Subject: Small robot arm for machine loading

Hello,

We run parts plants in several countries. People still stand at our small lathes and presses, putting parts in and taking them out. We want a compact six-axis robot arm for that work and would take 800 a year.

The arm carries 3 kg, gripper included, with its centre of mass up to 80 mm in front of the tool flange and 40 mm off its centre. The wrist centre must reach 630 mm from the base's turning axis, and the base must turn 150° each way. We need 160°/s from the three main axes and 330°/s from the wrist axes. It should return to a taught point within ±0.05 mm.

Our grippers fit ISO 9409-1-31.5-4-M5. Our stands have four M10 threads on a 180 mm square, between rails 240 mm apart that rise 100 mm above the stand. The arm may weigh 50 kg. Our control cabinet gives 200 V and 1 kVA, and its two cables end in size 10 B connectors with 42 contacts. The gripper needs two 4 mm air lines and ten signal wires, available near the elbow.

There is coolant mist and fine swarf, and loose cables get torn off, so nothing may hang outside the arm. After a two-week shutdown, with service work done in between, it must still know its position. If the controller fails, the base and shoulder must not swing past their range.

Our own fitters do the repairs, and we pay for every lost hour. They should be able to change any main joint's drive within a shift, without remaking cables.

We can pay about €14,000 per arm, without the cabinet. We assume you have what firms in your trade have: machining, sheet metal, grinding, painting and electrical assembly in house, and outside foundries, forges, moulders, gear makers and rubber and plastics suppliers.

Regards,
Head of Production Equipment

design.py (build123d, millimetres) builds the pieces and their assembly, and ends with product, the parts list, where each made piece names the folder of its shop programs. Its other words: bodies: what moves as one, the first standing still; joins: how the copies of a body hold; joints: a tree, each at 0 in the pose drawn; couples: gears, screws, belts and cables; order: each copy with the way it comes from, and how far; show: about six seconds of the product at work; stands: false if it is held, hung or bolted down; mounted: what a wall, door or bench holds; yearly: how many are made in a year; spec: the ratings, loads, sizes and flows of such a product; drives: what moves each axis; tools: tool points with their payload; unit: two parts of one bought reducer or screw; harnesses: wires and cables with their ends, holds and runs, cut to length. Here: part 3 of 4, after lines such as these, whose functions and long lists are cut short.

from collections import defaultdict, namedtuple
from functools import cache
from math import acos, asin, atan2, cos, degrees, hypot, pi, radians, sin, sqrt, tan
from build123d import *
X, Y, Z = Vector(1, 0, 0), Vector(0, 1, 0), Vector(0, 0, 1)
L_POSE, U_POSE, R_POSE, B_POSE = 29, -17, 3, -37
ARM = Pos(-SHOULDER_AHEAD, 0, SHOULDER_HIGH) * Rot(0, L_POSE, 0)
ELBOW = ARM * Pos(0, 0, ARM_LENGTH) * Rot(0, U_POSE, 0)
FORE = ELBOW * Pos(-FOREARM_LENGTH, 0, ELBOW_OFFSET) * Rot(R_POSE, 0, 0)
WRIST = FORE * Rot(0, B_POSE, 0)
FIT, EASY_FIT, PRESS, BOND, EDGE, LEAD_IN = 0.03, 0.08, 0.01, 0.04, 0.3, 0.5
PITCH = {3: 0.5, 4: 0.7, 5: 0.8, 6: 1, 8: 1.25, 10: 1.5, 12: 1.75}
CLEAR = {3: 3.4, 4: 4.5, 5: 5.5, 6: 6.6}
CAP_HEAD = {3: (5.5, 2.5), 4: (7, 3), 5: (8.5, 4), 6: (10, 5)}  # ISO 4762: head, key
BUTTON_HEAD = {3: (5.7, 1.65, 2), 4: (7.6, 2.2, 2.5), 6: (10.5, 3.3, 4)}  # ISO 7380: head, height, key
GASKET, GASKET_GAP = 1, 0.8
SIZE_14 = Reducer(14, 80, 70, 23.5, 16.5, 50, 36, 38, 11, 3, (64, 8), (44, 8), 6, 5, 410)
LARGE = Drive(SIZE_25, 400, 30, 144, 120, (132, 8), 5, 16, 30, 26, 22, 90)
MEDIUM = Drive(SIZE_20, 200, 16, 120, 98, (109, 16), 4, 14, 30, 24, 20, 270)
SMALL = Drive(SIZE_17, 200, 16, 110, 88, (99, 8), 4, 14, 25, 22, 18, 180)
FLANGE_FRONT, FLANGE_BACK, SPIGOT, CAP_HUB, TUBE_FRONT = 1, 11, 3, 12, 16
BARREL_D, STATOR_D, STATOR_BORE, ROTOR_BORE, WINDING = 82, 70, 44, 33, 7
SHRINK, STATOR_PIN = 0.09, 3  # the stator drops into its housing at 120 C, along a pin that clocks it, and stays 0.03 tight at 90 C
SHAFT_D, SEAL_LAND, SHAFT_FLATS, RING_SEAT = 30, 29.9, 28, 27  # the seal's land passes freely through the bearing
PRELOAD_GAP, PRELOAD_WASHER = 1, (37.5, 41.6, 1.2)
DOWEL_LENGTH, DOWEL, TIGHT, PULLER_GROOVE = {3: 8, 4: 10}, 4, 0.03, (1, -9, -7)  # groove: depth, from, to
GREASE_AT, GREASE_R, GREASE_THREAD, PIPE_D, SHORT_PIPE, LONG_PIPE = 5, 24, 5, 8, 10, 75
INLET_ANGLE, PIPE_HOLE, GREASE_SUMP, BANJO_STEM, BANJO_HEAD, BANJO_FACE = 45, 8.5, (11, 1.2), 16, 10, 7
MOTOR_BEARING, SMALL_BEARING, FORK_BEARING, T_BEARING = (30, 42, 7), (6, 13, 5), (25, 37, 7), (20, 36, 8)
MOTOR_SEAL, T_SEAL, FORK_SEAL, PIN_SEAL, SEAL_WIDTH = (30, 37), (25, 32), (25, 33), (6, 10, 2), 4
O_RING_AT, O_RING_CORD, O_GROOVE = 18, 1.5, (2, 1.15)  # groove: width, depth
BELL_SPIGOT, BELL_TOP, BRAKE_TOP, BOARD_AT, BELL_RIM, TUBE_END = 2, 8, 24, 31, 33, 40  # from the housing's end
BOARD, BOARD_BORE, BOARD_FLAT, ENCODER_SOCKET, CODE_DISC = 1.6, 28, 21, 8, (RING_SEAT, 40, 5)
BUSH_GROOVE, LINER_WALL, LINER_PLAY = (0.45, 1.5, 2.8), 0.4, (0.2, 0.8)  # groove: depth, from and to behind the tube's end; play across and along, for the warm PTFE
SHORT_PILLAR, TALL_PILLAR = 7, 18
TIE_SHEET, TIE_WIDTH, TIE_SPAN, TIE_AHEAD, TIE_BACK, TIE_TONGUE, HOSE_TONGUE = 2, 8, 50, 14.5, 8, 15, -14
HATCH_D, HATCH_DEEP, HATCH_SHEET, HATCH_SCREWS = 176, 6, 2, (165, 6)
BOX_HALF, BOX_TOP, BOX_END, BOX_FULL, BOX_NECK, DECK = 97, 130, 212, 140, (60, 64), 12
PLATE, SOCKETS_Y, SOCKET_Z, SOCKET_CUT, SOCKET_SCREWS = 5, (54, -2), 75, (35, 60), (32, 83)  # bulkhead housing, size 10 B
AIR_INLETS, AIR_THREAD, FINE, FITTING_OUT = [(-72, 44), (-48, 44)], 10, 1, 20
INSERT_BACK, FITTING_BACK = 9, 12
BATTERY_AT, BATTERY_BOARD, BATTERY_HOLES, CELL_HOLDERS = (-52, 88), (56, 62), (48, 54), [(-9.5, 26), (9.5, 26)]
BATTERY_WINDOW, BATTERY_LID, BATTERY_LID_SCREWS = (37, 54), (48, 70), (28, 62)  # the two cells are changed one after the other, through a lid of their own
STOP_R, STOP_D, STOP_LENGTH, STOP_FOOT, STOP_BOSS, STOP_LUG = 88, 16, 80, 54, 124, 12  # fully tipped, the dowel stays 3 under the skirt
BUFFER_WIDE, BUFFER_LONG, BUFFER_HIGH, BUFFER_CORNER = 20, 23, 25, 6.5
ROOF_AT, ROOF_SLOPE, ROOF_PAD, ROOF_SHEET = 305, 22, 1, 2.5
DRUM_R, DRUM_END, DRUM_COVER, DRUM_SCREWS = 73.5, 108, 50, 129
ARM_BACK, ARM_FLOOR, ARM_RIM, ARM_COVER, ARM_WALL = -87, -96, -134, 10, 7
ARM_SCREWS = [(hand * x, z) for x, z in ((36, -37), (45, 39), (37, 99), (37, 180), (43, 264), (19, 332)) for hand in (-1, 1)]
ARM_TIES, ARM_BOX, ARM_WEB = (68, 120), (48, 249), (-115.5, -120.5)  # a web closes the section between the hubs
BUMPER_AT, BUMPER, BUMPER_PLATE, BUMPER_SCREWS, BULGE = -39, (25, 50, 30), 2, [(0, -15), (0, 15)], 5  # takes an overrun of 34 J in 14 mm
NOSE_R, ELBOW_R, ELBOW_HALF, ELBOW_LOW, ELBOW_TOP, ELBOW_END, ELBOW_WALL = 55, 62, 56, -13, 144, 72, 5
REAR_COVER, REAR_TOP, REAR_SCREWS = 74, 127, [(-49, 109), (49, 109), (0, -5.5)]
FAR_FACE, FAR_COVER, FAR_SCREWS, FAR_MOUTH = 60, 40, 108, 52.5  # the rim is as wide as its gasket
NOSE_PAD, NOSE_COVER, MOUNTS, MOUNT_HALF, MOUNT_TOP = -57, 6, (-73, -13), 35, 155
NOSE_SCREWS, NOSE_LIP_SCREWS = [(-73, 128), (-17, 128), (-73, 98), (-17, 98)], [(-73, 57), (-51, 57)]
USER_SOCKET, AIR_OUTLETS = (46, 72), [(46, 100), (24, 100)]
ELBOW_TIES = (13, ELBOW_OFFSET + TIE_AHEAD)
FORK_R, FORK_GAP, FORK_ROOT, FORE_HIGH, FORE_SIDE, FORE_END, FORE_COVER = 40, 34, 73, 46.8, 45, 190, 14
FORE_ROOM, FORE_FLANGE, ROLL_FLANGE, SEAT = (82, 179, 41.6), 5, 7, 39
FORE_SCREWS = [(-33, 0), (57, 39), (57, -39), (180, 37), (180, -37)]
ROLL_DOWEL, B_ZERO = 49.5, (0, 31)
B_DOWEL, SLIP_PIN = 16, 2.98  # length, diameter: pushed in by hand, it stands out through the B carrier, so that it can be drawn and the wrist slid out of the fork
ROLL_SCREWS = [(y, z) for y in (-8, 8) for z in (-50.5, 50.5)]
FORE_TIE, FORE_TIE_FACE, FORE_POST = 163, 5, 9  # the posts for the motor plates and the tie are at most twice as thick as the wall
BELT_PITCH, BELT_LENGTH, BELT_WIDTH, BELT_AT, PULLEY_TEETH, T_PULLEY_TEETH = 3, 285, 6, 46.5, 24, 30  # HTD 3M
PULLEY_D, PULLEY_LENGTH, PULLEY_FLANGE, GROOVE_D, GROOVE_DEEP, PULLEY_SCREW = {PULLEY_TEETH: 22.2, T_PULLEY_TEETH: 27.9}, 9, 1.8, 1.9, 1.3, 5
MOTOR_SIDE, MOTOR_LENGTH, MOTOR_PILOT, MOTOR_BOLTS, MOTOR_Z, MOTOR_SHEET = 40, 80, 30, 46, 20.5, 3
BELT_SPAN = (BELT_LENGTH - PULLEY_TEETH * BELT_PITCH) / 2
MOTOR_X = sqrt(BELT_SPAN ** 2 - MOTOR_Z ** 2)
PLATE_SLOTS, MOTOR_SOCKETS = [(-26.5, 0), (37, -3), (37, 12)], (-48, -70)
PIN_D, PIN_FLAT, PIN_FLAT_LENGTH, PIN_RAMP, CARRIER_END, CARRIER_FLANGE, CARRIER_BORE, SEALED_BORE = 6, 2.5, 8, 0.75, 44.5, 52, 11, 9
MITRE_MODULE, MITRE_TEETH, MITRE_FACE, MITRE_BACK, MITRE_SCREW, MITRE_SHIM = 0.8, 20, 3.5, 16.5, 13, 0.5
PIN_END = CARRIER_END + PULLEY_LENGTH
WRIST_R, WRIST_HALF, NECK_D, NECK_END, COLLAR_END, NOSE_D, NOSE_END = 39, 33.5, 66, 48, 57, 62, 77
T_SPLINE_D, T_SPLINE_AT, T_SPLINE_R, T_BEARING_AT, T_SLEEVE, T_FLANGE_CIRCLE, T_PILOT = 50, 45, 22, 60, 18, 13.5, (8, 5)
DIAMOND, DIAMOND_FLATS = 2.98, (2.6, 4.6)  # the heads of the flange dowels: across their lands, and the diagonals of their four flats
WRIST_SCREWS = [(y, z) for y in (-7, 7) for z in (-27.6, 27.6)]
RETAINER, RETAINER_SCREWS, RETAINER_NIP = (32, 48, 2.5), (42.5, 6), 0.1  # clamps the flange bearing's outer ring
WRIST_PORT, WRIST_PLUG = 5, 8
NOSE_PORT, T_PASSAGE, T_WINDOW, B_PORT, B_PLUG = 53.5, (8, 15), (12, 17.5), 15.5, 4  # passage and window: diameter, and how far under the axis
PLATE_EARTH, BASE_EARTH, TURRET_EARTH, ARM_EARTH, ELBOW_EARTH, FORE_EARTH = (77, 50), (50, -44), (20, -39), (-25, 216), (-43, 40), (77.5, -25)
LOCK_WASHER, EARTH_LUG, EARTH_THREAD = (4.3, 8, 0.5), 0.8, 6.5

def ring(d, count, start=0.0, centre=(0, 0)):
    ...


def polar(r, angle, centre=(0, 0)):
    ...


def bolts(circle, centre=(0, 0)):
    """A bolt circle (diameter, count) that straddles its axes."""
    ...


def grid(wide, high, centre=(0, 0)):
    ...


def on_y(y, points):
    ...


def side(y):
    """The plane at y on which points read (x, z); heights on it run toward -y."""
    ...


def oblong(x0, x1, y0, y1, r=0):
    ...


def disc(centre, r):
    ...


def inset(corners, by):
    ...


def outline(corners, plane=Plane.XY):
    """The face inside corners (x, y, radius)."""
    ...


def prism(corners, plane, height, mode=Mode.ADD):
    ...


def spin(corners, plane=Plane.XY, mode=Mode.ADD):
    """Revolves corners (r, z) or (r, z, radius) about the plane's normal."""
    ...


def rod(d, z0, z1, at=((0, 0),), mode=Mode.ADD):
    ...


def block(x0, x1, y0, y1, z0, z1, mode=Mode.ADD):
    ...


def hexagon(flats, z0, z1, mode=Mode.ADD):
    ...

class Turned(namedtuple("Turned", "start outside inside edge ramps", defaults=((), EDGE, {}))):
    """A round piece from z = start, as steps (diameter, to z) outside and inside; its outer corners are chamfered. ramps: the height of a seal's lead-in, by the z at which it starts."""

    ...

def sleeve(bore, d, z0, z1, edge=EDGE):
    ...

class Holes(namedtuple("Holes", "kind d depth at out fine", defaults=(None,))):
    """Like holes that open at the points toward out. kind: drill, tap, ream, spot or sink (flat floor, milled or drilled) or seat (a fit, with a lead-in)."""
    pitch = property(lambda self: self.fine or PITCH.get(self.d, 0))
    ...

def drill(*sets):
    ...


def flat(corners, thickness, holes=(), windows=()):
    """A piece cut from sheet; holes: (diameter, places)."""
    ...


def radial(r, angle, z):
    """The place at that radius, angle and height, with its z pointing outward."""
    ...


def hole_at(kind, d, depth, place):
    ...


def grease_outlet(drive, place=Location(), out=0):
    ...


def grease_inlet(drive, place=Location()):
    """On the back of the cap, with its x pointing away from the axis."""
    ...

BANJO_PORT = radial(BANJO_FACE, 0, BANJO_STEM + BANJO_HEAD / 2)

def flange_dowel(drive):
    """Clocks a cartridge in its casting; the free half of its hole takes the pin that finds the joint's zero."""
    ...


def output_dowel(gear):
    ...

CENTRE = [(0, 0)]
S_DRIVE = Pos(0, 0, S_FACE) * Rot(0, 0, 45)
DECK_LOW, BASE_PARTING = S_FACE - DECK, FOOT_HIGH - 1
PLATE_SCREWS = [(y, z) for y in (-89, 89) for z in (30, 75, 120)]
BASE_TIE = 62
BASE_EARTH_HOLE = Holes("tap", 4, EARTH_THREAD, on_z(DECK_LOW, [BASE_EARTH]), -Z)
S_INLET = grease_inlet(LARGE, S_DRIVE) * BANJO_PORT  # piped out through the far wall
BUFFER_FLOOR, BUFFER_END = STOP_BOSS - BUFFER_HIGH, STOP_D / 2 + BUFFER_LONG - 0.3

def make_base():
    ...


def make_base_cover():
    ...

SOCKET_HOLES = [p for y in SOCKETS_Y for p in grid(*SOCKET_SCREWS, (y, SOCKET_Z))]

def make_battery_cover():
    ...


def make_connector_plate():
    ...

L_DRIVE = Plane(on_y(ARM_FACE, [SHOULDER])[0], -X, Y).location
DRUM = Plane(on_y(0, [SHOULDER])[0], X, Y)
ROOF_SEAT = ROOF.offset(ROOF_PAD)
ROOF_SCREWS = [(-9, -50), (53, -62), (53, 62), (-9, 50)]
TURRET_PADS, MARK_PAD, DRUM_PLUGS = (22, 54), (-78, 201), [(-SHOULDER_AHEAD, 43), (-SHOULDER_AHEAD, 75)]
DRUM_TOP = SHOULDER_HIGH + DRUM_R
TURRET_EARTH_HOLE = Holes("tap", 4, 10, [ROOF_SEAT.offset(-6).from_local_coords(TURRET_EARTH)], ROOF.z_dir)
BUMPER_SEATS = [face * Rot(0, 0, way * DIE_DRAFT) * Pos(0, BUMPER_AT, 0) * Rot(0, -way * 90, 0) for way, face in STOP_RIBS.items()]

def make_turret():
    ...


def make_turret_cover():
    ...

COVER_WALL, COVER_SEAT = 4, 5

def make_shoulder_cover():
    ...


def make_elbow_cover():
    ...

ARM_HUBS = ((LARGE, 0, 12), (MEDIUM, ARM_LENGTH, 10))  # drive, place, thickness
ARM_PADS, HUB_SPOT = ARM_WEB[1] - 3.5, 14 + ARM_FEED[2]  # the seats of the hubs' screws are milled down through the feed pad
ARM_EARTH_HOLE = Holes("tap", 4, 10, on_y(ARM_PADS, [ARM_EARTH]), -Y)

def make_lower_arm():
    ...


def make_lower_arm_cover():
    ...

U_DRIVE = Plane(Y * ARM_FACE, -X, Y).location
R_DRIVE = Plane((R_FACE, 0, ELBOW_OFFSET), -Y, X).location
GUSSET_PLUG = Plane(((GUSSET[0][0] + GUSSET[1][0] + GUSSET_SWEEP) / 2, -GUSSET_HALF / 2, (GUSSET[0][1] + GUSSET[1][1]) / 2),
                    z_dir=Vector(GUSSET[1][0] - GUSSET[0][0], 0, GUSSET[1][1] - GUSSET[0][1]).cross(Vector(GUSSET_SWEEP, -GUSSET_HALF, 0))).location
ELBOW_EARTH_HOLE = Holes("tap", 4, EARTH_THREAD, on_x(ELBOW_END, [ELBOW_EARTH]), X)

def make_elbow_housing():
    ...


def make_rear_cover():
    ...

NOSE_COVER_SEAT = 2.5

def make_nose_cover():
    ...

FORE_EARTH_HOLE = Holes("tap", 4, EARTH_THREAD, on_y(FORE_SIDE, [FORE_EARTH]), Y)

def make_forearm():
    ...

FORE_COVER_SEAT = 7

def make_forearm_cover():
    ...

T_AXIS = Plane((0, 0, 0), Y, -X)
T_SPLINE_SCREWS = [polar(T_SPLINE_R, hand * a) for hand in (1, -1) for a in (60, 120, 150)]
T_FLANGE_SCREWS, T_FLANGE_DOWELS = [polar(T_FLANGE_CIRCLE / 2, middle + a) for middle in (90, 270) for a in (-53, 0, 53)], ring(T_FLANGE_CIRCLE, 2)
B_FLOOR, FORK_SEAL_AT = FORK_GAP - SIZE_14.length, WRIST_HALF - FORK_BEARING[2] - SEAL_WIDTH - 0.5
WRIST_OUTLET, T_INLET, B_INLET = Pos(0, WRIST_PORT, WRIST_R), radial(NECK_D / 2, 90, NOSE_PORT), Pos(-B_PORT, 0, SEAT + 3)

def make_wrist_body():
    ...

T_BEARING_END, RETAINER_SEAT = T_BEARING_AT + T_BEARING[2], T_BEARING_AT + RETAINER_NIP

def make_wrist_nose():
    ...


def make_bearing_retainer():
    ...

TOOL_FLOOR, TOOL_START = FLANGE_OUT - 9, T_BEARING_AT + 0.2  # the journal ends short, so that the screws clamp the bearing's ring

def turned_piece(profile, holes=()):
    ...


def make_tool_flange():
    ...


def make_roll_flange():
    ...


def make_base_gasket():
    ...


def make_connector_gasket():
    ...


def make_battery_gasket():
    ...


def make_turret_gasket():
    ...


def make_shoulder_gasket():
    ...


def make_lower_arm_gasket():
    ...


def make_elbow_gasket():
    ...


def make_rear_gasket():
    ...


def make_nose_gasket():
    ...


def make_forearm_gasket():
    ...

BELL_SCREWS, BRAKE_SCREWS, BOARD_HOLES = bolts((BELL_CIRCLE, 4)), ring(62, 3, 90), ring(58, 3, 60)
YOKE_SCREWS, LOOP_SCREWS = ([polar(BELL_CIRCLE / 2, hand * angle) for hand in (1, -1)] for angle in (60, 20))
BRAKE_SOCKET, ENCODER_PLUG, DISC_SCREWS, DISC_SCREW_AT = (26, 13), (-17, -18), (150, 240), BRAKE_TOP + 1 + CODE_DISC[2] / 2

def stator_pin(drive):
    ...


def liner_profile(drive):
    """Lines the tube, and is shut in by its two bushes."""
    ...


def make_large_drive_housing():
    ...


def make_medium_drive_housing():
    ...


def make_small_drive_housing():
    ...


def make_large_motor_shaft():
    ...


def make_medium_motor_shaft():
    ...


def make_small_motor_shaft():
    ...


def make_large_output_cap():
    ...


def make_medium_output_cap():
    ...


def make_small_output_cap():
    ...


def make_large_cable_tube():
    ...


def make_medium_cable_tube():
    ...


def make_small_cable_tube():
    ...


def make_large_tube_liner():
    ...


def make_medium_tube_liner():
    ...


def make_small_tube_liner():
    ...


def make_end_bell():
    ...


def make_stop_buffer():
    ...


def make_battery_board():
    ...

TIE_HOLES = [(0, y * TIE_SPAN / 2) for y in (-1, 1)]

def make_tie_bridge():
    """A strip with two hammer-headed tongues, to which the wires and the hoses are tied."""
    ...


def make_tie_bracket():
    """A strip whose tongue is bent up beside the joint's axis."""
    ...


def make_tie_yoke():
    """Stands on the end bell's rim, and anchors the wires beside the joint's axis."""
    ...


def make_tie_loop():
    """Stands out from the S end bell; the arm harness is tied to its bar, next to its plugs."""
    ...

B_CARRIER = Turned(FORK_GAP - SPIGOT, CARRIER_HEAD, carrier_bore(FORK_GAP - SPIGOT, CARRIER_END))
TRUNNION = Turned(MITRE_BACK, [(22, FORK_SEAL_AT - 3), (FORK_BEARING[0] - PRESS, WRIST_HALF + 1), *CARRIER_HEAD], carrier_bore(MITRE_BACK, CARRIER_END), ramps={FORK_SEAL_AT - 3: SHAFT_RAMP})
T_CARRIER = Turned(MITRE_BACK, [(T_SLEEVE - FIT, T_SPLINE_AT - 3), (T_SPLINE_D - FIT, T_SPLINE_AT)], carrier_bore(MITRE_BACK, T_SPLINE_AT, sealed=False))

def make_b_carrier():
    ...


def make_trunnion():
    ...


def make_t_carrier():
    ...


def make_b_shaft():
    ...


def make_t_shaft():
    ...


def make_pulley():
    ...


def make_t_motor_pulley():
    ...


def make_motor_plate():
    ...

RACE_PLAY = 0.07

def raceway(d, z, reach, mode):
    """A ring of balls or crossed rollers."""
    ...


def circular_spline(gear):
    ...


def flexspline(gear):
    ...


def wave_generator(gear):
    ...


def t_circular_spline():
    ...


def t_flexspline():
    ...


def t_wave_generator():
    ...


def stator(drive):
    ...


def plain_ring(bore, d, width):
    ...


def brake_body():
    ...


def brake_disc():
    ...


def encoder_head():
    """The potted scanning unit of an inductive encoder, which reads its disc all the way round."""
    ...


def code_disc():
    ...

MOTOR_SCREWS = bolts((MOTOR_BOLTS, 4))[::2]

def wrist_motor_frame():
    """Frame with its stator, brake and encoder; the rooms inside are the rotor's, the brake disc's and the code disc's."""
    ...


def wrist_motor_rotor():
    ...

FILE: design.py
def belt(motor_teeth):
    """Its teeth lie in the pulleys' grooves and are left off."""
    near, far = PULLEY_D[PULLEY_TEETH] / 2, PULLEY_D[motor_teeth] / 2
    spread = asin((far - near) / BELT_SPAN) / 2
    half = [(-near, -near * tan(pi / 4 - spread), near), (BELT_SPAN + far, -far * tan(pi / 4 + spread), far)]
    inside = half + [(x, -y, r) for x, y, r in half[::-1]]
    return flat(inset(inside, -1.2), BELT_WIDTH, windows=[inside])


def mitre_gear():
    m, r = MITRE_MODULE, MITRE_MODULE * MITRE_TEETH / 2
    toe, root = 1 - MITRE_FACE / hypot(r, r), 1.25 * m / sqrt(2)
    flank_line = [(-1.5 * m, 0.92 * m), (-0.6 * m, 0.88 * m), (0, 0.73 * m), (0.5 * m, 0.54 * m), (m, 0.3 * m)]
    tooth = [(h, -w) for h, w in flank_line] + flank_line[::-1]
    with BuildPart() as gear:
        spin([(PIN_D / 2, toe * (r + root)), (toe * (r - root), toe * (r + root)), (r - root, r + root), (6, 2 * r - 6), (6, MITRE_BACK - MITRE_SHIM),
              (PIN_D / 2, MITRE_BACK - MITRE_SHIM)])
        ends = [outline([(s * h, s * w, 0) for h, w in tooth], Plane((s * r, 0, s * r), (1, 0, -1), (1, 0, 1))).outer_wire() for s in (toe + 0.005, 0.99)]
        with PolarLocations(0, MITRE_TEETH):
            add(Solid.make_loft(ends, ruled=True))
        drill(Holes("spot", 3, 6, [Vector(7, 0, MITRE_SCREW)], X))
    return gear.part


def bearing_ring(size, inner):
    """The balls are drawn as a ridge of the outer ring, which runs in the inner ring's track."""
    bore, d, width = size
    split_at, track = bore + 0.32 * (d - bore), 0.08 * (d - bore)
    with BuildPart() as part:
        if inner:
            sleeve(bore, split_at, 0, width)
            raceway(split_at, width / 2, track, Mode.SUBTRACT)
        else:
            sleeve(split_at + 0.1, d, 0, width)
            raceway(split_at, width / 2, track - RACE_PLAY, Mode.ADD)
    return part.part


def lip_seal(bore, d, w=SEAL_WIDTH):
    r, wall = bore / 2, w / 4
    with BuildPart() as seal:
        spin([(r + 0.6 * wall, 0), (d / 2 - EDGE, 0), (d / 2, EDGE), (d / 2, w - EDGE), (d / 2 - EDGE, w), (d / 2 - wall, w), (d / 2 - wall, wall),
              (r + 1.5 * wall, wall), (r + 1.2 * wall, 0.8 * w), (r, 0.8 * w), (r, 0.6 * w)])
    return seal.part


def cable_bush(drive):
    """Covers an end of the cable tube, which lies at z = 0, and of its liner; its bead snaps into the tube's groove."""
    r, lip, (deep, near, far) = (drive.tube + TIGHT) / 2, liner_profile(drive).inside[0][0] / 2, BUSH_GROOVE
    bead = [(r, -near), (r - deep + 0.05, -near), (r - deep + 0.05, -near - 0.4), (r, 0.1 - far)]
    with BuildPart() as bush:
        spin([(lip, 0), (r, 0), *bead, (r, -3.5), (r + 1.5, -3.5), (r + 1.5, 2.5, 0.5), (lip, 2.5, 2.3)])
    return bush.part


def o_ring(drive):
    with BuildPart() as cord:
        Torus(drive.cup / 2 - O_GROOVE[1] + O_RING_CORD / 2, O_RING_CORD / 2)
    return cord.part


def dowel_pin(d, length):
    return turned_piece(Turned(0, [(d, length)], edge=min(d / 10, 1)))


def diamond_pin(d, length):
    """Its head bears on two lands, which are set square to the radius: it drives the flange, and leaves the centring to the pilot."""
    x, y = (diagonal / 2 for diagonal in DIAMOND_FLATS)
    with BuildPart() as relief:
        rod(2 * d, 0, length / 2)
        prism([(x, 0, 0), (0, y, 0), (-x, 0, 0), (0, -y, 0)], Plane.XY, length / 2, Mode.SUBTRACT)
    with BuildPart() as pin:
        spin(Turned(0, [(DIAMOND, length / 2), (d, length)], edge=d / 10).section())
        add(relief.part, mode=Mode.SUBTRACT)
    return pin.part


def bumper():
    """Polyurethane cast onto a steel plate; the screws bear on the plate, at the bottom of two wells."""
    with BuildPart() as buffer:
        add(flat([(*p, 3) for p in grid(*BUMPER[:2])], BUMPER[2], [(CLEAR[4], BUMPER_SCREWS)]))
        rod(CAP_HEAD[4][0] + 1, BUMPER_PLATE, BUMPER[2], BUMPER_SCREWS, Mode.SUBTRACT)
    return buffer.part


def grease_banjo():
    """Turns a grease inlet sideways; its head is aimed before its hollow screw is tightened."""
    top = BANJO_STEM + BANJO_HEAD
    with BuildPart() as banjo:
        spin(Turned(-5, [(GREASE_THREAD, 0), (PIPE_D, top - 1)]).section())
        prism(oblong(-BANJO_HEAD / 2, BANJO_FACE, -BANJO_HEAD / 2, BANJO_HEAD / 2, 1), Plane.XY.offset(BANJO_STEM), BANJO_HEAD)
        rod(2.5, -5, top - BANJO_HEAD / 2 + 2, mode=Mode.SUBTRACT)
        hexagon(3, top - 2, top, Mode.SUBTRACT)
        drill(hole_at("spot", GREASE_THREAD, BANJO_FACE, BANJO_PORT))
    return banjo.part


def grease_pipe(length):
    """Brings a grease port out through the casting; a key drives it by its hexagon bore."""
    with BuildPart() as pipe:
        spin(Turned(-5, [(GREASE_THREAD, 0), (PIPE_D, length)]).section())
        hexagon(2.5, -5, length, Mode.SUBTRACT)
        rod(GREASE_THREAD, length - 6.5, length, mode=Mode.SUBTRACT)
    return pipe.part


def lock_washer():
    bore, d, thickness = LOCK_WASHER
    teeth = [(*polar(r, 40 * k + a), 0) for k in range(9) for r, a in ((d / 2 - 1, 0), (d / 2, 0), (d / 2, 22), (d / 2 - 1, 22))]
    return flat(teeth, thickness, [(bore, CENTRE)])


@cache
def cap_screw(d, length):
    head, key = CAP_HEAD[d]
    with BuildPart() as screw:
        spin([(0, -length), (0.38 * d, -length), (d / 2, 0.12 * d - length), (d / 2, 0), (head / 2, 0), (head / 2, 0.9 * d), (0.45 * head, d), (0, d)])
        hexagon(key, 0.45 * d, d, Mode.SUBTRACT)
    return screw.part


@cache
def button_screw(d, length):
    head, high, key = BUTTON_HEAD[d]
    with BuildPart() as screw:
        spin([(0, -length), (0.38 * d, -length), (d / 2, 0.12 * d - length), (d / 2, 0), (head / 2, 0), (head / 2, 0.15 * high), (0.45 * head, 0.4 * high), (0.24 * head, high), (0, high)])
        hexagon(key, 0.4 * high, high, Mode.SUBTRACT)
    return screw.part


def set_screw(d, length):
    with BuildPart() as screw:
        spin([(0, -length), (0.38 * d, -length), (d / 2, 0.12 * d - length), (d / 2, 0), (0, 0)])
        hexagon(d / 2, -0.5 * d, 0, Mode.SUBTRACT)
    return screw.part


def pillar(length):
    """Hexagon spacer, M3 male and female."""
    with BuildPart() as part:
        hexagon(5, 0, length)
        rod(3, -5, 0)
        rod(3, length - 5.5, length, mode=Mode.SUBTRACT)
    return part.part


def base_socket():
    """Bulkhead housing, size 10 B, with the pegs of its locking levers; levers and flange gasket are left off."""
    with BuildPart() as housing:
        add(flat([(*p, 4) for p in grid(43, 93)], 4, [(CLEAR[4], grid(*SOCKET_SCREWS))]))
        prism([(*p, 4) for p in grid(42, 72)], Plane.XY, 27)
        for y in (-18, 18):
            prism(disc((y, 14), 2.5), Plane.YZ.offset(-25), 50)
        prism([(*p, 2) for p in grid(*SOCKET_CUT)], Plane.XY, 27, Mode.SUBTRACT)
    return housing.part


CONTACTS = [(3.8 * (a - 2.5), 6.4 * (b - 3)) for a in range(6) for b in range(7)]


def insert_body(height):
    prism([(*p, 2) for p in grid(*SOCKET_CUT)], Plane.XY, height)
    prism([(*p, 2) for p in grid(SOCKET_CUT[0] - 2, SOCKET_CUT[1] - 12)], Plane.XY, -INSERT_BACK)


def socket_insert():
    """Crimp insert for 42 female contacts."""
    with BuildPart() as insert:
        insert_body(25)
        rod(2, 19, 25, CONTACTS, Mode.SUBTRACT)
    return insert.part


def pin_insert():
    """Crimp insert for 42 male contacts, so that the live cable ends in sockets; its two earth blades make first."""
    with BuildPart() as insert:
        insert_body(15)
        rod(1.6, 15, 23, CONTACTS)
        for y in (-27, 27):
            block(-5, 5, y - 0.6, y + 0.6, 15, 26)
    return insert.part


def panel_fitting(thread, bore, through):
    """A push-in air union or a round socket that screws into a wall."""
    with BuildPart() as fitting:
        rod(thread, -FITTING_BACK, FITTING_OUT)
        hexagon(thread + 4, 0, 5)
        rod(bore, -FITTING_BACK if through else 12, FITTING_OUT, mode=Mode.SUBTRACT)
    return fitting.part


# ======== Where each copy stands, what holds it, and the order of assembly
# "glue" is medium-strength retaining compound, which a press frees cold. The stators' "press" is a shrink fit. Every screw takes thread locker, which also seals its hole.
# Reducers and mitre gears run in grease; liquid gasket closes the reducers' flanges, the wrist nose and the holes round the grease pipes. None of these is drawn

PLACES, BODIES, JOINS = defaultdict(list), defaultdict(list, base=[]), []
DRIVE_SIZES = {"Large": LARGE, "Medium": MEDIUM, "Small": SMALL}
CARTRIDGES = {"S": ("Large", S_DRIVE, "turret", "base"), "L": ("Large", L_DRIVE, "turret", "lower arm"),
              "U": ("Medium", ELBOW * U_DRIVE, "elbow", "lower arm"), "R": ("Small", ELBOW * R_DRIVE, "elbow", "forearm")}
FLIP, PILLARS = Rot(180, 0, 0), {"Short": SHORT_PILLAR, "Tall": TALL_PILLAR}
OUTPUTS = {axis: CARTRIDGES[axis][1] * Rot(0, 0, turn) for axis, turn in (("S", 0), ("L", L_POSE), ("U", -U_POSE), ("R", R_POSE))}
R_OUTPUT = OUTPUTS["R"]
INLETS = {axis: grease_inlet(DRIVE_SIZES[size], OUTPUTS[axis]) for axis, (size, *_) in CARTRIDGES.items()}
R_BANJO = INLETS["R"] * Rot(0, 0, INLET_ANGLE)  # faces the forearm's near cover
PIPES = {"Short": SHORT_PIPE, "Long": LONG_PIPE}


def point(frame, *local):
    return [round(v, 3) for v in (frame * Pos(*local)).position]


def way(frame, direction=Z):
    return [round(v, 6) for v in (frame * Pos(direction)).position - frame.position]


def up(frame, z, points=CENTRE, turn=Location()):
    return [frame * Pos(x, y, z) * turn for x, y in points]


def copies(piece, body, places):
    first = len(PLACES[piece]) + 1
    PLACES[piece] += places
    names = [f"{piece}-{first + k}" for k in range(len(places))]
    BODIES[body] += names
    return names


def last(piece):
    return f"{piece}-{len(PLACES[piece])}"


def put(names, frame=None, travel=0):
    """A step: the copies come in against the frame's z, or along it if the travel is negative."""
    return {"put": names, "from": way(frame, Z if travel > 0 else -Z), "travel": abs(travel)} if travel else {"put": names}


def fit(piece, body, places, travel=0, **join):
    names = copies(piece, body, places)
    JOINS.extend([name, last(host), how] for how, host in join.items() for name in names)
    return put(names, places[0], travel)


def screws(size, body, places, kind="Screw"):
    return fit(f"{kind} {size}", body, places, int(size.partition("x")[2]) + 5)


def bearing(name, inner, outer, places, travel, seat=None, shaft=None):
    """Pressed into a seat by its outer ring, or onto a shaft by its inner ring."""
    rings = copies(f"{name} inner ring", inner, places) + copies(f"{name} outer ring", outer, places)
    JOINS.extend([copy, last(host), "press"] for copy, host in zip(rings, (shaft, seat)) if host)
    return put(rings, places[0], travel)


def dowel(d, body, face, place, travel, host):
    """Stands half on each side of the face."""
    return fit(f"Dowel {d}x{DOWEL_LENGTH[d]}", body, up(face, -DOWEL_LENGTH[d] / 2, [place]), travel, press=host)


def grease_plug(body, mouth, d=GREASE_THREAD):
    return screws(f"M{d}x{d}", body, [mouth], "Grease plug")


def plugged_pipe(body, port, size="Short"):
    return [fit(f"{size} grease pipe", body, [port], PIPES[size] + 25), grease_plug(body, port * Pos(0, 0, PIPES[size]))]


def group(name, steps, frame, travel):
    return [{"group": name, "steps": steps}, put([f"@{name}"], frame, travel)]


def cartridge(axis):
    size, at, case, output = CARTRIDGES[axis]
    drive, rotor, tube, bush = DRIVE_SIZES[size], f"{axis} rotor", f"{size} cable tube", f"{size} cable bush"
    gear, rear, housing, shaft, cap = drive.gear, at * Pos(0, 0, drive.end), f"{size} drive housing", f"{size} motor shaft", f"{size} output cap"
    steps = [
        fit(housing, case, [at]),
        fit("Dowel 3x8", case, up(at * stator_pin(drive), -DOWEL_LENGTH[STATOR_PIN]), 15, press=housing),
        fit(f"{size} stator", case, up(at, drive.stator), 60, press=housing),
        {**fit(f"{size} O-ring", case, up(at, O_RING_AT)), "in_place": "opened"},
        fit("Motor seal", case, up(at, gear.length + 2 + SEAL_WIDTH, turn=FLIP), -70, press=housing)]
    spindle = [fit(shaft, rotor, [at]), fit(f"{size} rotor", rotor, up(at, drive.stator), 80, glue=shaft),
               bearing("Motor bearing", rotor, case, up(at, drive.wall - MOTOR_BEARING[2]), -55, shaft=shaft)]
    JOINS.append([last("Motor bearing outer ring"), last(housing), "glue"])  # the front bearing slides in and places the shaft; the rear one floats against a wave washer
    steps += [
        *group(f"{axis} shaft", [*spindle, bearing("Motor bearing", rotor, case, up(rear, -BELL_SPIGOT), 40, shaft=shaft)], at, 140),
        fit("Wave washer", case, up(rear, MOTOR_BEARING[2] - BELL_SPIGOT), 35), fit("End bell", case, [rear], 45),
        screws("M3x40", case, up(rear, BELL_RIM, BELL_SCREWS)),
        put(copies("Brake body", case, [rear]) + copies("Brake disc", rotor, [rear]), at, 35),
        screws("M3x25", case, up(rear, BRAKE_TOP, BRAKE_SCREWS)),
        fit("Code disc", rotor, up(rear, BRAKE_TOP + 1), 15),
        *(screws("M3x6", rotor, [rear * radial((RING_SEAT - BOND) / 2 + 6, angle, DISC_SCREW_AT)], "Set screw") for angle in DISC_SCREWS),
        fit("Short pillar", case, up(rear, BRAKE_TOP, BOARD_HOLES), 15),
        fit("Encoder head", case, up(rear, BOARD_AT), 15),
        screws("M3x6", case, up(rear, BOARD_AT + BOARD, BOARD_HOLES)),
        put(copies(f"{size} flexspline", case, [at]) + copies(f"{size} circular spline", output, [OUTPUTS[axis]]) + copies(f"{size} wave generator", rotor, [at]), at, -45),
        screws(f"M{gear.screw}x{drive.gear_screw_length}", case, up(at, gear.length - gear.ring, bolts(gear.outer), FLIP)),
        *group(f"{axis} cap", [fit(cap, output, [OUTPUTS[axis]]), fit(f"{size} cap seal", output, up(at, SPIGOT - SEAL_WIDTH), 15, press=cap), fit(tube, output, [at], 25, press=cap),
                               fit(bush, output, up(at, -TUBE_FRONT, turn=FLIP), 10, snap=tube), fit(f"{size} tube liner", output, [at], 160)], at, -160),
        fit(bush, output, up(rear, TUBE_END), 10, snap=tube)]
    if axis != "R":  # R turns furthest, and has its tie at the back of the elbow
        steps += on_rim("Tie yoke", case, rear, YOKE_SCREWS)
    JOINS.extend([[last(cap), last(f"{size} circular spline"), "glue"], [last(f"{size} wave generator"), last(shaft), "glue"]])
    return [dowel(DOWEL, case, at * Pos(0, 0, FLANGE_BACK), flange_dowel(drive), -15, {"turret": "Turret", "elbow": "Elbow housing"}[case]),
            *group(f"{axis} cartridge", steps, at, -170),
            screws(f"M{drive.screw}x{drive.screw_length}", case, up(at, FLANGE_FRONT + drive.screw + 0.2, bolts(drive.bolts), FLIP)),
            *plugged_pipe(case, grease_outlet(drive, at), "Long" if axis == "S" else "Short")]


def link_dowel(axis, link):
    """Pressed into the link while that lies on the bench, so that no press force passes the reducer's bearing."""
    size, _, _, output = CARTRIDGES[axis]
    gear = DRIVE_SIZES[size].gear
    return dowel(gear.screw, output, OUTPUTS[axis], output_dowel(gear), 15, link)


def output_screws(axis, size, grip):
    name, _, _, output = CARTRIDGES[axis]
    return screws(size, output, up(OUTPUTS[axis], -grip, bolts(DRIVE_SIZES[name].gear.inner), FLIP))


def on_rim(piece, body, rear, places):
    return [fit(piece, body, up(rear, BELL_RIM), 15), screws("M3x8", body, up(rear, BELL_RIM + TIE_SHEET, places))]


def tie_bracket(body, at, pillars=None, piece="Tie bracket"):
    legs, high = ([fit(f"{pillars} pillar", body, up(at, 0, TIE_HOLES), 15)], PILLARS[pillars]) if pillars else ([], 0)
    return [*legs, fit(piece, body, up(at, high), 15), screws("M3x6", body, up(at, high + TIE_SHEET, TIE_HOLES))]


def bridge(body, at, pillars=None):
    return tie_bracket(body, at, pillars, "Tie bridge")


def cover(name, body, seat, size, places, height=COVER_SEAT, kind="Screw"):
    return [fit(f"{name} gasket", body, [seat], 30), fit(f"{name} cover", body, up(seat, GASKET_GAP), 80), screws(size, body, up(seat, GASKET_GAP + height, places), kind)]


def bearing_pair(carrier, body, rotor, at, profile):
    seal = dict(profile.inside).get(SEALED_BORE)
    return [fit(carrier, body, [at]), *([fit("Wrist shaft seal", body, up(at, seal + PIN_SEAL[2], turn=FLIP), -15, press=carrier)] if seal else []),
            bearing("Wrist bearing", rotor, body, up(at, profile.start), -12, carrier),
            bearing("Wrist bearing", rotor, body, up(at, profile.outside[-1][1] - SMALL_BEARING[2]), 12, carrier)]


def on_flat(piece, body, at, travel, screw_z, length):
    """A gear or pulley, and the set screw that bears on its shaft's flat."""
    return [fit(piece, body, [at], travel), screws(f"M3x{length}", body, [at * Pos(PIN_FLAT + length, 0, screw_z) * Rot(0, 90, 0)], "Set screw")]


def shimmed_mitre(body, at):
    return [fit("Mitre shim", body, up(at, MITRE_BACK - MITRE_SHIM), -15), *on_flat("Mitre gear", body, at, -15, MITRE_SCREW, 3)]


B_SIDE, T_SIDE = (FORE * Plane((0, 0, 0), X, out).location for out in (Y, -Y))
T_LINE = WRIST * T_AXIS.location
T_INPUT, T_CROSS = T_LINE * Rot(0, 0, 180 / MITRE_TEETH), T_SIDE * Rot(0, 0, -B_POSE)
B_GEAR = Plane(Y * FORK_GAP, X, -Y).location
WRIST_MOTORS = {"B": B_SIDE * Pos(MOTOR_X, -MOTOR_Z, SEAT), "T": T_SIDE * Pos(MOTOR_X, -MOTOR_Z, SEAT)}

def wrist():
    t_input = [*bearing_pair("T carrier", "wrist", "T input", T_LINE, T_CARRIER), fit("T shaft", "T input", [T_INPUT], 50),
               *shimmed_mitre("T input", T_INPUT)]
    nose = [fit("Wrist nose", "wrist", [T_LINE]), fit("Flange seal", "wrist", up(T_LINE, T_BEARING_END + 0.3 + SEAL_WIDTH, turn=FLIP), -15, press="Wrist nose"),
            bearing("Flange bearing", "flange", "wrist", up(T_LINE, T_BEARING_AT), -25), fit("Bearing retainer", "wrist", up(T_LINE, T_BEARING_AT - RETAINER[2]), -20),
            screws("M3x8", "wrist", up(T_LINE, T_BEARING_AT - RETAINER[2], bolts(RETAINER_SCREWS), FLIP)), grease_plug("wrist", T_LINE * T_INLET)]
    flange = [fit("Tool flange", "flange", [T_LINE]), fit("Flange dowel", "flange", up(T_LINE, TOOL_START - DOWEL_LENGTH[3] / 2, T_FLANGE_DOWELS), -15, press="Tool flange")]
    steps = [
        fit("Wrist body", "wrist", [WRIST]), grease_plug("wrist", WRIST * WRIST_OUTLET, WRIST_PLUG),
        fit("Fork seal", "wrist", up(T_SIDE, FORK_SEAL_AT + SEAL_WIDTH, turn=FLIP), -20, press="Wrist body"),
        bearing("Fork bearing", "forearm", "wrist", up(T_SIDE, WRIST_HALF - FORK_BEARING[2]), 15, "Wrist body"),
        *group("T input", t_input, T_LINE, 50),
        put(copies("T circular spline", "wrist", [T_LINE]) + copies("T flexspline", "flange", [T_LINE]) + copies("T wave generator", "T input", [T_INPUT]), T_LINE, 20),
        screws("M3x16", "wrist", up(T_LINE, T_SPLINE_AT + 6, T_SPLINE_SCREWS)),
        *group("nose", nose, T_LINE, 25),
        screws("M3x16", "wrist", up(T_LINE, COLLAR_END, WRIST_SCREWS)),
        *group("tool flange", flange, T_LINE, 30),
        screws("M3x20", "flange", up(T_LINE, TOOL_FLOOR, T_FLANGE_SCREWS)),
        put(copies("B flexspline", "wrist", [WRIST * B_GEAR]) + copies("B circular spline", "forearm", [FORE * B_GEAR]) + copies("B wave generator", "B input", [FORE * B_GEAR]), B_SIDE, 30),
        screws("M3x25", "wrist", up(WRIST * B_GEAR, SIZE_14.length - SIZE_14.ring, bolts(SIZE_14.outer), FLIP))]
    JOINS.extend([["T wave generator-1", "T shaft-1", "glue"], ["B wave generator-1", "B shaft-1", "glue"]])
    b_input = [*bearing_pair("B carrier", "forearm", "B input", B_SIDE, B_CARRIER), grease_plug("forearm", B_SIDE * B_INLET, B_PLUG), fit("B shaft", "B input", [B_SIDE], 35),
               *on_flat("Pulley", "B input", B_SIDE * Pos(0, 0, CARRIER_END), 15, PULLEY_SCREW, 6)]
    t_cross = [*bearing_pair("Trunnion", "forearm", "T cross shaft", T_SIDE, TRUNNION), fit("T shaft", "T cross shaft", [T_CROSS], 50),
               *shimmed_mitre("T cross shaft", T_CROSS), *on_flat("Pulley", "T cross shaft", T_CROSS * Pos(0, 0, CARRIER_END), 15, PULLEY_SCREW, 6)]
    return [*group("wrist", steps, FORE * T_AXIS.location, 90),
            fit(f"Dowel 3x{B_DOWEL}", "forearm", up(FORE * B_GEAR, DOWEL_LENGTH[3] / 2 - B_DOWEL, [output_dowel(SIZE_14)]), -20, glue="Forearm"),
            *group("B input", b_input, B_SIDE, 30), screws("M3x14", "forearm", up(B_SIDE, SEAT + 3, bolts(SIZE_14.inner))),
            *group("T cross shaft", t_cross, T_SIDE, 45), screws("M3x8", "forearm", up(T_SIDE, SEAT + 3, bolts(SIZE_14.inner)))]


def wrist_motor(axis, cheek, pulley, band):
    at, rotor = WRIST_MOTORS[axis], f"{axis} rotor"
    steps = [put(copies("Wrist motor frame", "forearm", [at]) + copies("Wrist motor rotor", rotor, [at])), fit("Motor plate", "forearm", [at], 20),
             screws("M3x8", "forearm", up(at, MOTOR_SHEET, MOTOR_SCREWS)), *on_flat(pulley, rotor, at * Pos(0, 0, PIN_END + 1 - SEAT) * FLIP, -15, PULLEY_SCREW, 6)]
    return [*group(f"{axis} motor", steps, at, 95), screws("M3x10", "forearm", up(at, MOTOR_SHEET, [(x, -z) for x, z in PLATE_SLOTS])),
            {**fit(band, "forearm", up(cheek * Rot(0, 0, -degrees(atan2(MOTOR_Z, MOTOR_X))), BELT_AT)), "in_place": "wound"}]  # endless: slipped on, then tensioned in the slots


BOX_FACE = Plane.YZ.offset(BOX_END).location
PANEL = BOX_FACE * Pos(0, 0, GASKET_GAP)
BATTERY = PANEL * Pos(*BATTERY_AT) * Rot(0, 180, 0)
EARTH_SEATS = {"plate": PANEL * Plane(PLATE_EARTH, Y, -Z).location,  # each wire leaves along x
               **{name: link * Plane(hole.at[0], lead, hole.out).location for name, link, hole, lead in (
                   ("base", Location(), BASE_EARTH_HOLE, -X), ("turret", Location(), TURRET_EARTH_HOLE, Y), ("lower arm", ARM, ARM_EARTH_HOLE, -Z),
                   ("elbow", ELBOW, ELBOW_EARTH_HOLE, Y), ("forearm", FORE, FORE_EARTH_HOLE, X))}}
EARTH_SCREWS = {}
CONNECTORS = {"power": ("Power inlet", "Pin insert"), "signal": ("Base socket", "Socket insert")}


def earth(name, body=None):
    seat, body = EARTH_SEATS[name], body or name
    steps = [fit("Earth lock washer", body, [seat], 10), screws("M4x6", body, up(seat, LOCK_WASHER[2] + EARTH_LUG), "Earth screw")]
    EARTH_SCREWS[name] = last("Earth screw M4x6")
    return steps


def connector_panel():
    sockets = [(y, SOCKET_Z) for y in SOCKETS_Y]
    steps = [fit("Connector plate", "base", [PANEL]),
             *(put(copies(shell, "base", [at]) + copies(insert, "base", [at]), PANEL, 25) for (shell, insert), at in zip(CONNECTORS.values(), up(PANEL, PLATE, sockets))),
             screws("M4x8", "base", up(PANEL, PLATE + 4, SOCKET_HOLES)),
             fit("Air union", "base", up(PANEL, PLATE, AIR_INLETS), 20),
             *earth("plate", "base"),
             fit("Tall pillar", "base", up(BATTERY, 0, grid(*BATTERY_HOLES)), 15),
             fit("Battery board", "base", up(PANEL, -TALL_PILLAR - BOARD, [BATTERY_AT]), -25),
             screws("M3x6", "base", up(BATTERY, TALL_PILLAR + BOARD, grid(*BATTERY_HOLES)))]
    return [fit("Connector gasket", "base", [BOX_FACE], 20), *group("connector panel", steps, PANEL, 45), screws("M4x12", "base", up(PANEL, PLATE, PLATE_SCREWS))]


BASE_BRIDGE = Pos(BASE_TIE, 0, DECK_LOW) * FLIP
ARM_BRIDGES = [ARM * Plane((0, ARM_PADS, z), Z, -Y).location for z in ARM_TIES]
FORE_BRIDGE = B_SIDE * Pos(FORE_TIE, 0, FORE_TIE_FACE)
USER_PORT, *AIR_PORTS = (ELBOW * Plane(p, X, Y).location for p in on_y(ELBOW_HALF - 1.5, [USER_SOCKET, *AIR_OUTLETS]))
ELBOW_BRACKETS = [ELBOW * Plane((ELBOW_END, 0, z), Z * away, X).location for z, away in zip(ELBOW_TIES, (-1, 1))]

ORDER = [
    fit("Base", "base", [Location()]),
    fit("Stop buffer", "base", up(Location(), BUFFER_FLOOR, [(-STOP_R, y * (BUFFER_END - BUFFER_LONG / 2)) for y in (-1, 1)]), 40, glue="Base"),
    fit("Stop dowel", "base", [Pos(-STOP_R, 0, STOP_FOOT)], STOP_LENGTH + 5, rests="Base"), *earth("base"), link_dowel("S", "Base"),
    *group("turret", [fit("Turret", "turret", [Location()]), *cartridge("S"), *cartridge("L"), *earth("turret"), *on_rim("Tie loop", "turret", S_DRIVE * Pos(0, 0, LARGE.end), LOOP_SCREWS),
                      *(step for seat in BUMPER_SEATS for step in (fit("Bumper", "turret", [seat], 40), screws("M4x8", "turret", up(seat, BUMPER_PLATE, BUMPER_SCREWS)))),
                      screws("M6x8", "turret", up(Location(), DRUM_TOP - 4, DRUM_PLUGS), "Button screw")], S_DRIVE, 60),
    output_screws("S", "M4x20", DECK), *bridge("base", BASE_BRIDGE, "Tall"), fit("Grease banjo", "base", [INLETS["S"]], 25), *plugged_pipe("base", S_INLET, "Long"),
    *group("lower arm", [fit("Lower arm", "lower arm", [ARM]), link_dowel("L", "Lower arm"), link_dowel("U", "Lower arm")], L_DRIVE, -50),
    output_screws("L", "M4x20", ARM_HUBS[0][2]), *plugged_pipe("lower arm", INLETS["L"]), *earth("lower arm"),
    *group("elbow", [fit("Elbow housing", "elbow", [ELBOW]), *cartridge("U"), *cartridge("R"), screws("M6x8", "elbow", [ELBOW * GUSSET_PLUG], "Button screw"),
                     fit("User socket", "elbow", [USER_PORT], 20), fit("Air union", "elbow", AIR_PORTS, 20), *earth("elbow"),
                     *tie_bracket("elbow", ELBOW_BRACKETS[0]), *tie_bracket("elbow", ELBOW_BRACKETS[1], "Tall")], L_DRIVE, 40),
    output_screws("U", "M3x16", ARM_HUBS[1][2]), *plugged_pipe("lower arm", INLETS["U"]), *(step for at in ARM_BRIDGES for step in bridge("lower arm", at)),
    *group("roll flange", [fit("Roll flange", "forearm", [R_OUTPUT]), link_dowel("R", "Roll flange"),
                           dowel(DOWEL, "forearm", R_OUTPUT * Pos(0, 0, -ROLL_FLANGE), (0, ROLL_DOWEL), -15, "Roll flange")], R_OUTPUT, -20),
    output_screws("R", "M3x10", ROLL_FLANGE - 3.2),
    put(copies("Forearm", "forearm", [FORE]), R_OUTPUT, -20), screws("M4x12", "forearm", up(R_OUTPUT, -ROLL_FLANGE - FORE_FLANGE, ROLL_SCREWS, FLIP)),
    fit("Grease banjo", "forearm", [R_BANJO], BANJO_STEM + 5), grease_plug("forearm", R_BANJO * BANJO_PORT),
    *bridge("forearm", FORE_BRIDGE), *earth("forearm"), *wrist(), *wrist_motor("B", B_SIDE, "Pulley", "Belt"), *wrist_motor("T", T_SIDE, "T motor pulley", "T belt"),
    *connector_panel(), *cover("Battery", "base", PANEL * Pos(*BATTERY_AT, PLATE), "M3x8", grid(*BATTERY_LID_SCREWS), HATCH_SHEET, "Button screw"),
    *cover("Base", "base", Pos(0, 0, HATCH_DEEP) * FLIP, "M4x10", bolts(HATCH_SCREWS), HATCH_SHEET, "Button screw"),
    *cover("Turret", "turret", ROOF_SEAT.location, "M4x10", ROOF_SCREWS, ROOF_SHEET, "Button screw"),
    *cover("Shoulder", "turret", DRUM.offset(DRUM_END).location, "M4x14", ring(DRUM_SCREWS, 4)),
    *cover("Elbow", "elbow", ELBOW * Plane(Y * FAR_FACE, X, Y).location, "M4x14", ring(FAR_SCREWS, 4)),
    *cover("Rear", "elbow", ELBOW * Plane.YZ.offset(ELBOW_END).location, "M4x14", REAR_SCREWS),
    *cover("Nose", "elbow", ELBOW * side(NOSE_PAD).location, "M3x8", NOSE_SCREWS + NOSE_LIP_SCREWS, NOSE_COVER_SEAT, "Button screw"),
    *cover("Lower arm", "lower arm", ARM * side(ARM_RIM).location, "M4x14", ARM_SCREWS),
    *(step for cheek in (T_SIDE, B_SIDE) for step in cover("Forearm", "forearm", cheek * Pos(0, 0, FORE_SIDE), "M4x14", FORE_SCREWS, FORE_COVER_SEAT))]


def placed(piece, shape):
    return [at * shape for at in PLACES[piece]]


if __name__ == "__main__":
    assembly = Compound(children=[
        *placed("Base", make_base()),  # Base
        *placed("Base cover", make_base_cover()),  # Base cover
        *placed("Base gasket", make_base_gasket()),  # Base gasket
        *placed("Connector plate", make_connector_plate()),  # Connector plate
        *placed("Turret", make_turret()),  # Turret
        *placed("Turret cover", make_turret_cover()),  # Turret cover
        *placed("Shoulder cover", make_shoulder_cover()),  # Shoulder cover
        *placed("Lower arm", make_lower_arm()),  # Lower arm
        *placed("Lower arm cover", make_lower_arm_cover()),  # Lower arm cover
        *placed("Elbow housing", make_elbow_housing()),  # Elbow housing
        *placed("Elbow cover", make_elbow_cover()),  # Elbow cover
        *placed("Rear cover", make_rear_cover()),  # Rear cover
        *placed("Nose cover", make_nose_cover()),  # Nose cover
        *placed("Roll flange", make_roll_flange()),  # Roll flange
        *placed("Forearm", make_forearm()),  # Forearm
        *placed("Forearm cover", make_forearm_cover()),  # Forearm cover
        *placed("Wrist body", make_wrist_body()),  # Wrist body
        *placed("Wrist nose", make_wrist_nose()),  # Wrist nose
        *placed("Tool flange", make_tool_flange()),  # Tool flange
        *placed("End bell", make_end_bell()),  # End bell
        *placed("Bearing retainer", make_bearing_retainer()),  # Bearing retainer
        *placed("Stop buffer", make_stop_buffer()),  # Stop buffer
        *placed("Battery board", make_battery_board()),  # Battery board
        *placed("Battery cover", make_battery_cover()),  # Battery cover
        *placed("Battery gasket", make_battery_gasket()),  # Battery gasket
        *placed("Tie yoke", make_tie_yoke()),  # Tie yoke
        *placed("Tie loop", make_tie_loop()),  # Tie loop
        *placed("Tie bracket", make_tie_bracket()),  # Tie bracket
        *placed("Tie bridge", make_tie_bridge()),  # Tie bridge
        *placed("B carrier", make_b_carrier()),  # B carrier
        *placed("Trunnion", make_trunnion()),  # Trunnion
        *placed("T carrier", make_t_carrier()),  # T carrier
        *placed("B shaft", make_b_shaft()),  # B shaft
        *placed("T shaft", make_t_shaft()),  # T shaft
        *placed("Pulley", make_pulley()),  # Pulley
        *placed("T motor pulley", make_t_motor_pulley()),  # T motor pulley
        *placed("Motor plate", make_motor_plate()),  # Motor plate
        *placed("Large drive housing", make_large_drive_housing()),  # Large drive housing
        *placed("Large motor shaft", make_large_motor_shaft()),  # Large motor shaft
        *placed("Large output cap", make_large_output_cap()),  # Large output cap
        *placed("Large cable tube", make_large_cable_tube()),  # Large cable tube
        *placed("Large tube liner", make_large_tube_liner()),  # Large tube liner
        *placed("Medium drive housing", make_medium_drive_housing()),  # Medium drive housing
        *placed("Medium motor shaft", make_medium_motor_shaft()),  # Medium motor shaft
        *placed("Medium output cap", make_medium_output_cap()),  # Medium output cap
        *placed("Medium cable tube", make_medium_cable_tube()),  # Medium cable tube
        *placed("Medium tube liner", make_medium_tube_liner()),  # Medium tube liner
        *placed("Small drive housing", make_small_drive_housing()),  # Small drive housing
        *placed("Small motor shaft", make_small_motor_shaft()),  # Small motor shaft
        *placed("Small output cap", make_small_output_cap()),  # Small output cap
        *placed("Small cable tube", make_small_cable_tube()),  # Small cable tube
        *placed("Small tube liner", make_small_tube_liner()),  # Small tube liner
        *placed("Connector gasket", make_connector_gasket()),  # Connector gasket
        *placed("Turret gasket", make_turret_gasket()),  # Turret gasket
        *placed("Shoulder gasket", make_shoulder_gasket()),  # Shoulder gasket
        *placed("Lower arm gasket", make_lower_arm_gasket()),  # Lower arm gasket
        *placed("Elbow gasket", make_elbow_gasket()),  # Elbow gasket
        *placed("Rear gasket", make_rear_gasket()),  # Rear gasket
        *placed("Nose gasket", make_nose_gasket()),  # Nose gasket
        *placed("Forearm gasket", make_forearm_gasket()),  # Forearm gasket
        *placed("Large stator", stator(LARGE)),  # Large stator
        *placed("Large rotor", plain_ring(ROTOR_BORE, STATOR_BORE - 1, LARGE.stack)),  # Large rotor
        *placed("Large flexspline", flexspline(LARGE.gear)),  # Large flexspline
        *placed("Large circular spline", circular_spline(LARGE.gear)),  # Large circular spline
        *placed("Large wave generator", wave_generator(LARGE.gear)),  # Large wave generator
        *placed("Large cap seal", lip_seal(LARGE.land, LARGE.land + 8)),  # Large cap seal
        *placed("Large O-ring", o_ring(LARGE)),  # Large O-ring
        *placed("Medium stator", stator(MEDIUM)),  # Medium stator
        *placed("Medium rotor", plain_ring(ROTOR_BORE, STATOR_BORE - 1, MEDIUM.stack)),  # Medium rotor
        *placed("Medium flexspline", flexspline(MEDIUM.gear)),  # Medium flexspline
        *placed("Medium circular spline", circular_spline(MEDIUM.gear)),  # Medium circular spline
        *placed("Medium wave generator", wave_generator(MEDIUM.gear)),  # Medium wave generator
        *placed("Medium cap seal", lip_seal(MEDIUM.land, MEDIUM.land + 8)),  # Medium cap seal
        *placed("Medium O-ring", o_ring(MEDIUM)),  # Medium O-ring
        *placed("Small stator", stator(SMALL)),  # Small stator
        *placed("Small rotor", plain_ring(ROTOR_BORE, STATOR_BORE - 1, SMALL.stack)),  # Small rotor
        *placed("Small flexspline", flexspline(SMALL.gear)),  # Small flexspline
        *placed("Small circular spline", circular_spline(SMALL.gear)),  # Small circular spline
        *placed("Small wave generator", wave_generator(SMALL.gear)),  # Small wave generator
        *placed("Small cap seal", lip_seal(SMALL.land, SMALL.land + 8)),  # Small cap seal
        *placed("Small O-ring", o_ring(SMALL)),  # Small O-ring
        *placed("B flexspline", flexspline(SIZE_14)),  # B flexspline
        *placed("B circular spline", circular_spline(SIZE_14)),  # B circular spline
        *placed("B wave generator", wave_generator(SIZE_14)),  # B wave generator
        *placed("T flexspline", t_flexspline()),  # T flexspline
        *placed("T circular spline", t_circular_spline()),  # T circular spline
        *placed("T wave generator", t_wave_generator()),  # T wave generator
        *placed("Brake body", brake_body()),  # Brake body
        *placed("Brake disc", brake_disc()),  # Brake disc
        *placed("Wrist motor frame", wrist_motor_frame()),  # Wrist motor frame
        *placed("Wrist motor rotor", wrist_motor_rotor()),  # Wrist motor rotor
        *placed("Belt", belt(PULLEY_TEETH)),  # Belt
        *placed("T belt", belt(T_PULLEY_TEETH)),  # T belt
        *placed("Mitre gear", mitre_gear()),  # Mitre gear
        *placed("Mitre shim", flat(disc((0, 0), 4), MITRE_SHIM, [(PIN_D + FIT, CENTRE)])),  # Mitre shim
        *placed("Power inlet", base_socket()),  # Power inlet
        *placed("Pin insert", pin_insert()),  # Pin insert
        *placed("Base socket", base_socket()),  # Base socket
        *placed("Socket insert", socket_insert()),  # Socket insert
        *placed("Encoder head", encoder_head()),  # Encoder head
        *placed("Code disc", code_disc()),  # Code disc
        *placed("Wave washer", plain_ring(*PRELOAD_WASHER)),  # Wave washer
        *placed("Motor bearing inner ring", bearing_ring(MOTOR_BEARING, True)),  # Motor bearing inner ring
        *placed("Motor bearing outer ring", bearing_ring(MOTOR_BEARING, False)),  # Motor bearing outer ring
        *placed("Wrist bearing inner ring", bearing_ring(SMALL_BEARING, True)),  # Wrist bearing inner ring
        *placed("Wrist bearing outer ring", bearing_ring(SMALL_BEARING, False)),  # Wrist bearing outer ring
        *placed("Fork bearing inner ring", bearing_ring(FORK_BEARING, True)),  # Fork bearing inner ring
        *placed("Fork bearing outer ring", bearing_ring(FORK_BEARING, False)),  # Fork bearing outer ring
        *placed("Flange bearing inner ring", bearing_ring(T_BEARING, True)),  # Flange bearing inner ring
        *placed("Flange bearing outer ring", bearing_ring(T_BEARING, False)),  # Flange bearing outer ring
        *placed("Large cable bush", cable_bush(LARGE)),  # Large cable bush
        *placed("Medium cable bush", cable_bush(MEDIUM)),  # Medium cable bush
        *placed("Small cable bush", cable_bush(SMALL)),  # Small cable bush
        *placed("Motor seal", lip_seal(*MOTOR_SEAL)),  # Motor seal
        *placed("Flange seal", lip_seal(*T_SEAL)),  # Flange seal
        *placed("Fork seal", lip_seal(*FORK_SEAL)),  # Fork seal
        *placed("Wrist shaft seal", lip_seal(*PIN_SEAL)),  # Wrist shaft seal
        *placed("Flange dowel", diamond_pin(3, DOWEL_LENGTH[3])),  # Flange dowel
        *placed("Stop dowel", dowel_pin(STOP_D, STOP_LENGTH)),  # Stop dowel
        *placed("Bumper", bumper()),  # Bumper
        *placed("Dowel 3x8", dowel_pin(3, 8)),  # Dowel 3x8
        *placed("Dowel 3x16", dowel_pin(SLIP_PIN, B_DOWEL)),  # Dowel 3x16
        *placed("Dowel 4x10", dowel_pin(4, 10)),  # Dowel 4x10

        *placed("Short grease pipe", grease_pipe(SHORT_PIPE)),  # Short grease pipe
        *placed("Long grease pipe", grease_pipe(LONG_PIPE)),  # Long grease pipe
        *placed("Grease banjo", grease_banjo()),  # Grease banjo
        *placed("Air union", panel_fitting(AIR_THREAD, 4, True)),  # Air union
        *placed("User socket", panel_fitting(12, 9, False)),  # User socket
        *placed("Short pillar", pillar(SHORT_PILLAR)),  # Short pillar
        *placed("Tall pillar", pillar(TALL_PILLAR)),  # Tall pillar
        *placed("Screw M3x6", cap_screw(3, 6)),  # Screw M3x6
        *placed("Screw M3x8", cap_screw(3, 8)),  # Screw M3x8
        *placed("Screw M3x10", cap_screw(3, 10)),  # Screw M3x10
        *placed("Screw M3x14", cap_screw(3, 14)),  # Screw M3x14
        *placed("Screw M3x16", cap_screw(3, 16)),  # Screw M3x16
        *placed("Screw M3x20", cap_screw(3, 20)),  # Screw M3x20
        *placed("Screw M3x25", cap_screw(3, 25)),  # Screw M3x25
        *placed("Screw M3x30", cap_screw(3, 30)),  # Screw M3x30
        *placed("Screw M3x40", cap_screw(3, 40)),  # Screw M3x40
        *placed("Screw M4x8", cap_screw(4, 8)),  # Screw M4x8
        *placed("Screw M4x12", cap_screw(4, 12)),  # Screw M4x12
        *placed("Screw M4x14", cap_screw(4, 14)),  # Screw M4x14
        *placed("Screw M4x20", cap_screw(4, 20)),  # Screw M4x20
        *placed("Screw M4x30", cap_screw(4, 30)),  # Screw M4x30
        *placed("Screw M5x16", cap_screw(5, 16)),  # Screw M5x16
        *placed("Earth lock washer", lock_washer()),  # Earth lock washer
        *placed("Earth screw M4x6", cap_screw(4, 6)),  # Earth screw M4x6
        *placed("Button screw M3x8", button_screw(3, 8)),  # Button screw M3x8
        *placed("Button screw M4x10", button_screw(4, 10)),  # Button screw M4x10
        *placed("Button screw M6x8", button_screw(6, 8)),  # Button screw M6x8
        *placed("Set screw M3x3", set_screw(3, 3)),  # Set screw M3x3
        *placed("Set screw M3x6", set_screw(3, 6)),  # Set screw M3x6
        *placed("Grease plug M4x4", set_screw(4, 4)),  # Grease plug M4x4
        *placed("Grease plug M5x5", set_screw(5, 5)),  # Grease plug M5x5
        *placed("Grease plug M8x8", set_screw(8, 8)),  # Grease plug M8x8
    ])


# ======== Product

GREY, DARK_GREY = "#a3a3a6 paint", "#55565c paint"


def made(material, finish, *names):
    return {name: {"folder": name.lower().replace(" ", "_"), "material": material, "finish": finish} for name in names}


def sized(name):
    return [f"{size} {name}" for size in DRIVE_SIZES]


def bought(name, grams, finish="steel", material="steel", **more):
    return {"bought": name, "grams": round(grams, 1), "finish": finish, "material": material, **more}


def threads(d, places, z0, z1, male=False, pitch=None):
    return [{"male": male, "d": d, "pitch": pitch or PITCH[d], "from": [x, y, z0], "to": [x, y, z1]} for x, y in places]


def reducer_pieces(prefix, gear):
    name = f"strain wave reducer, hat type with crossed roller bearing, size {gear.size}, {gear.ratio}:1, bored to order"
    return {f"{prefix} flexspline": bought(name, 0.5 * gear.grams, "blackened steel"), f"{prefix} wave generator": bought(name, 0.12 * gear.grams),
            f"{prefix} circular spline": bought(name, 0.38 * gear.grams, threads=threads(gear.screw, bolts(gear.inner), 0, 2 * gear.screw + 1.5))}


def drive_pieces(size, drive):
    motor = f"frameless AC servo motor {STATOR_D} x {drive.stack}, 200 V {drive.watts} W, stator ground for a shrink fit, with a keyway"
    return {**reducer_pieces(size, drive.gear),
            f"{size} stator": bought(motor, 110 + 16 * drive.stack, "copper"), f"{size} rotor": bought(motor, 4.5 * drive.stack),
            f"{size} cable bush": bought(f"snap-on edge bush with a retaining bead, for tube {drive.tube}", 0.9, "black plastic", "PA6"),
            f"{size} cap seal": seal_piece(drive.land, drive.land + 8), f"{size} O-ring": {"bought": f"ORING {drive.cup - 2 * O_GROOVE[1]:g}x{O_RING_CORD}"}}


def seal_piece(bore, d, width=SEAL_WIDTH, rubber="FKM"):
    return bought(f"rotary shaft lip seal {bore} x {d} x {width}, {rubber}", 0.002 * (d * d - bore * bore) * width, "black rubber", f"rubber {rubber}")


def bearing_pieces(piece, name, grams=None):
    return {f"{piece} {part} ring": bought(name, share * grams) if grams else {"bought": name} for part, share in (("inner", 0.35), ("outer", 0.65))}


STANDARDS = {"Screw": "ISO4762", "Earth screw": "ISO4762", "Button screw": "ISO7380", "Set screw": "ISO4026", "Grease plug": "ISO4026", "Dowel": "ISO2338"}
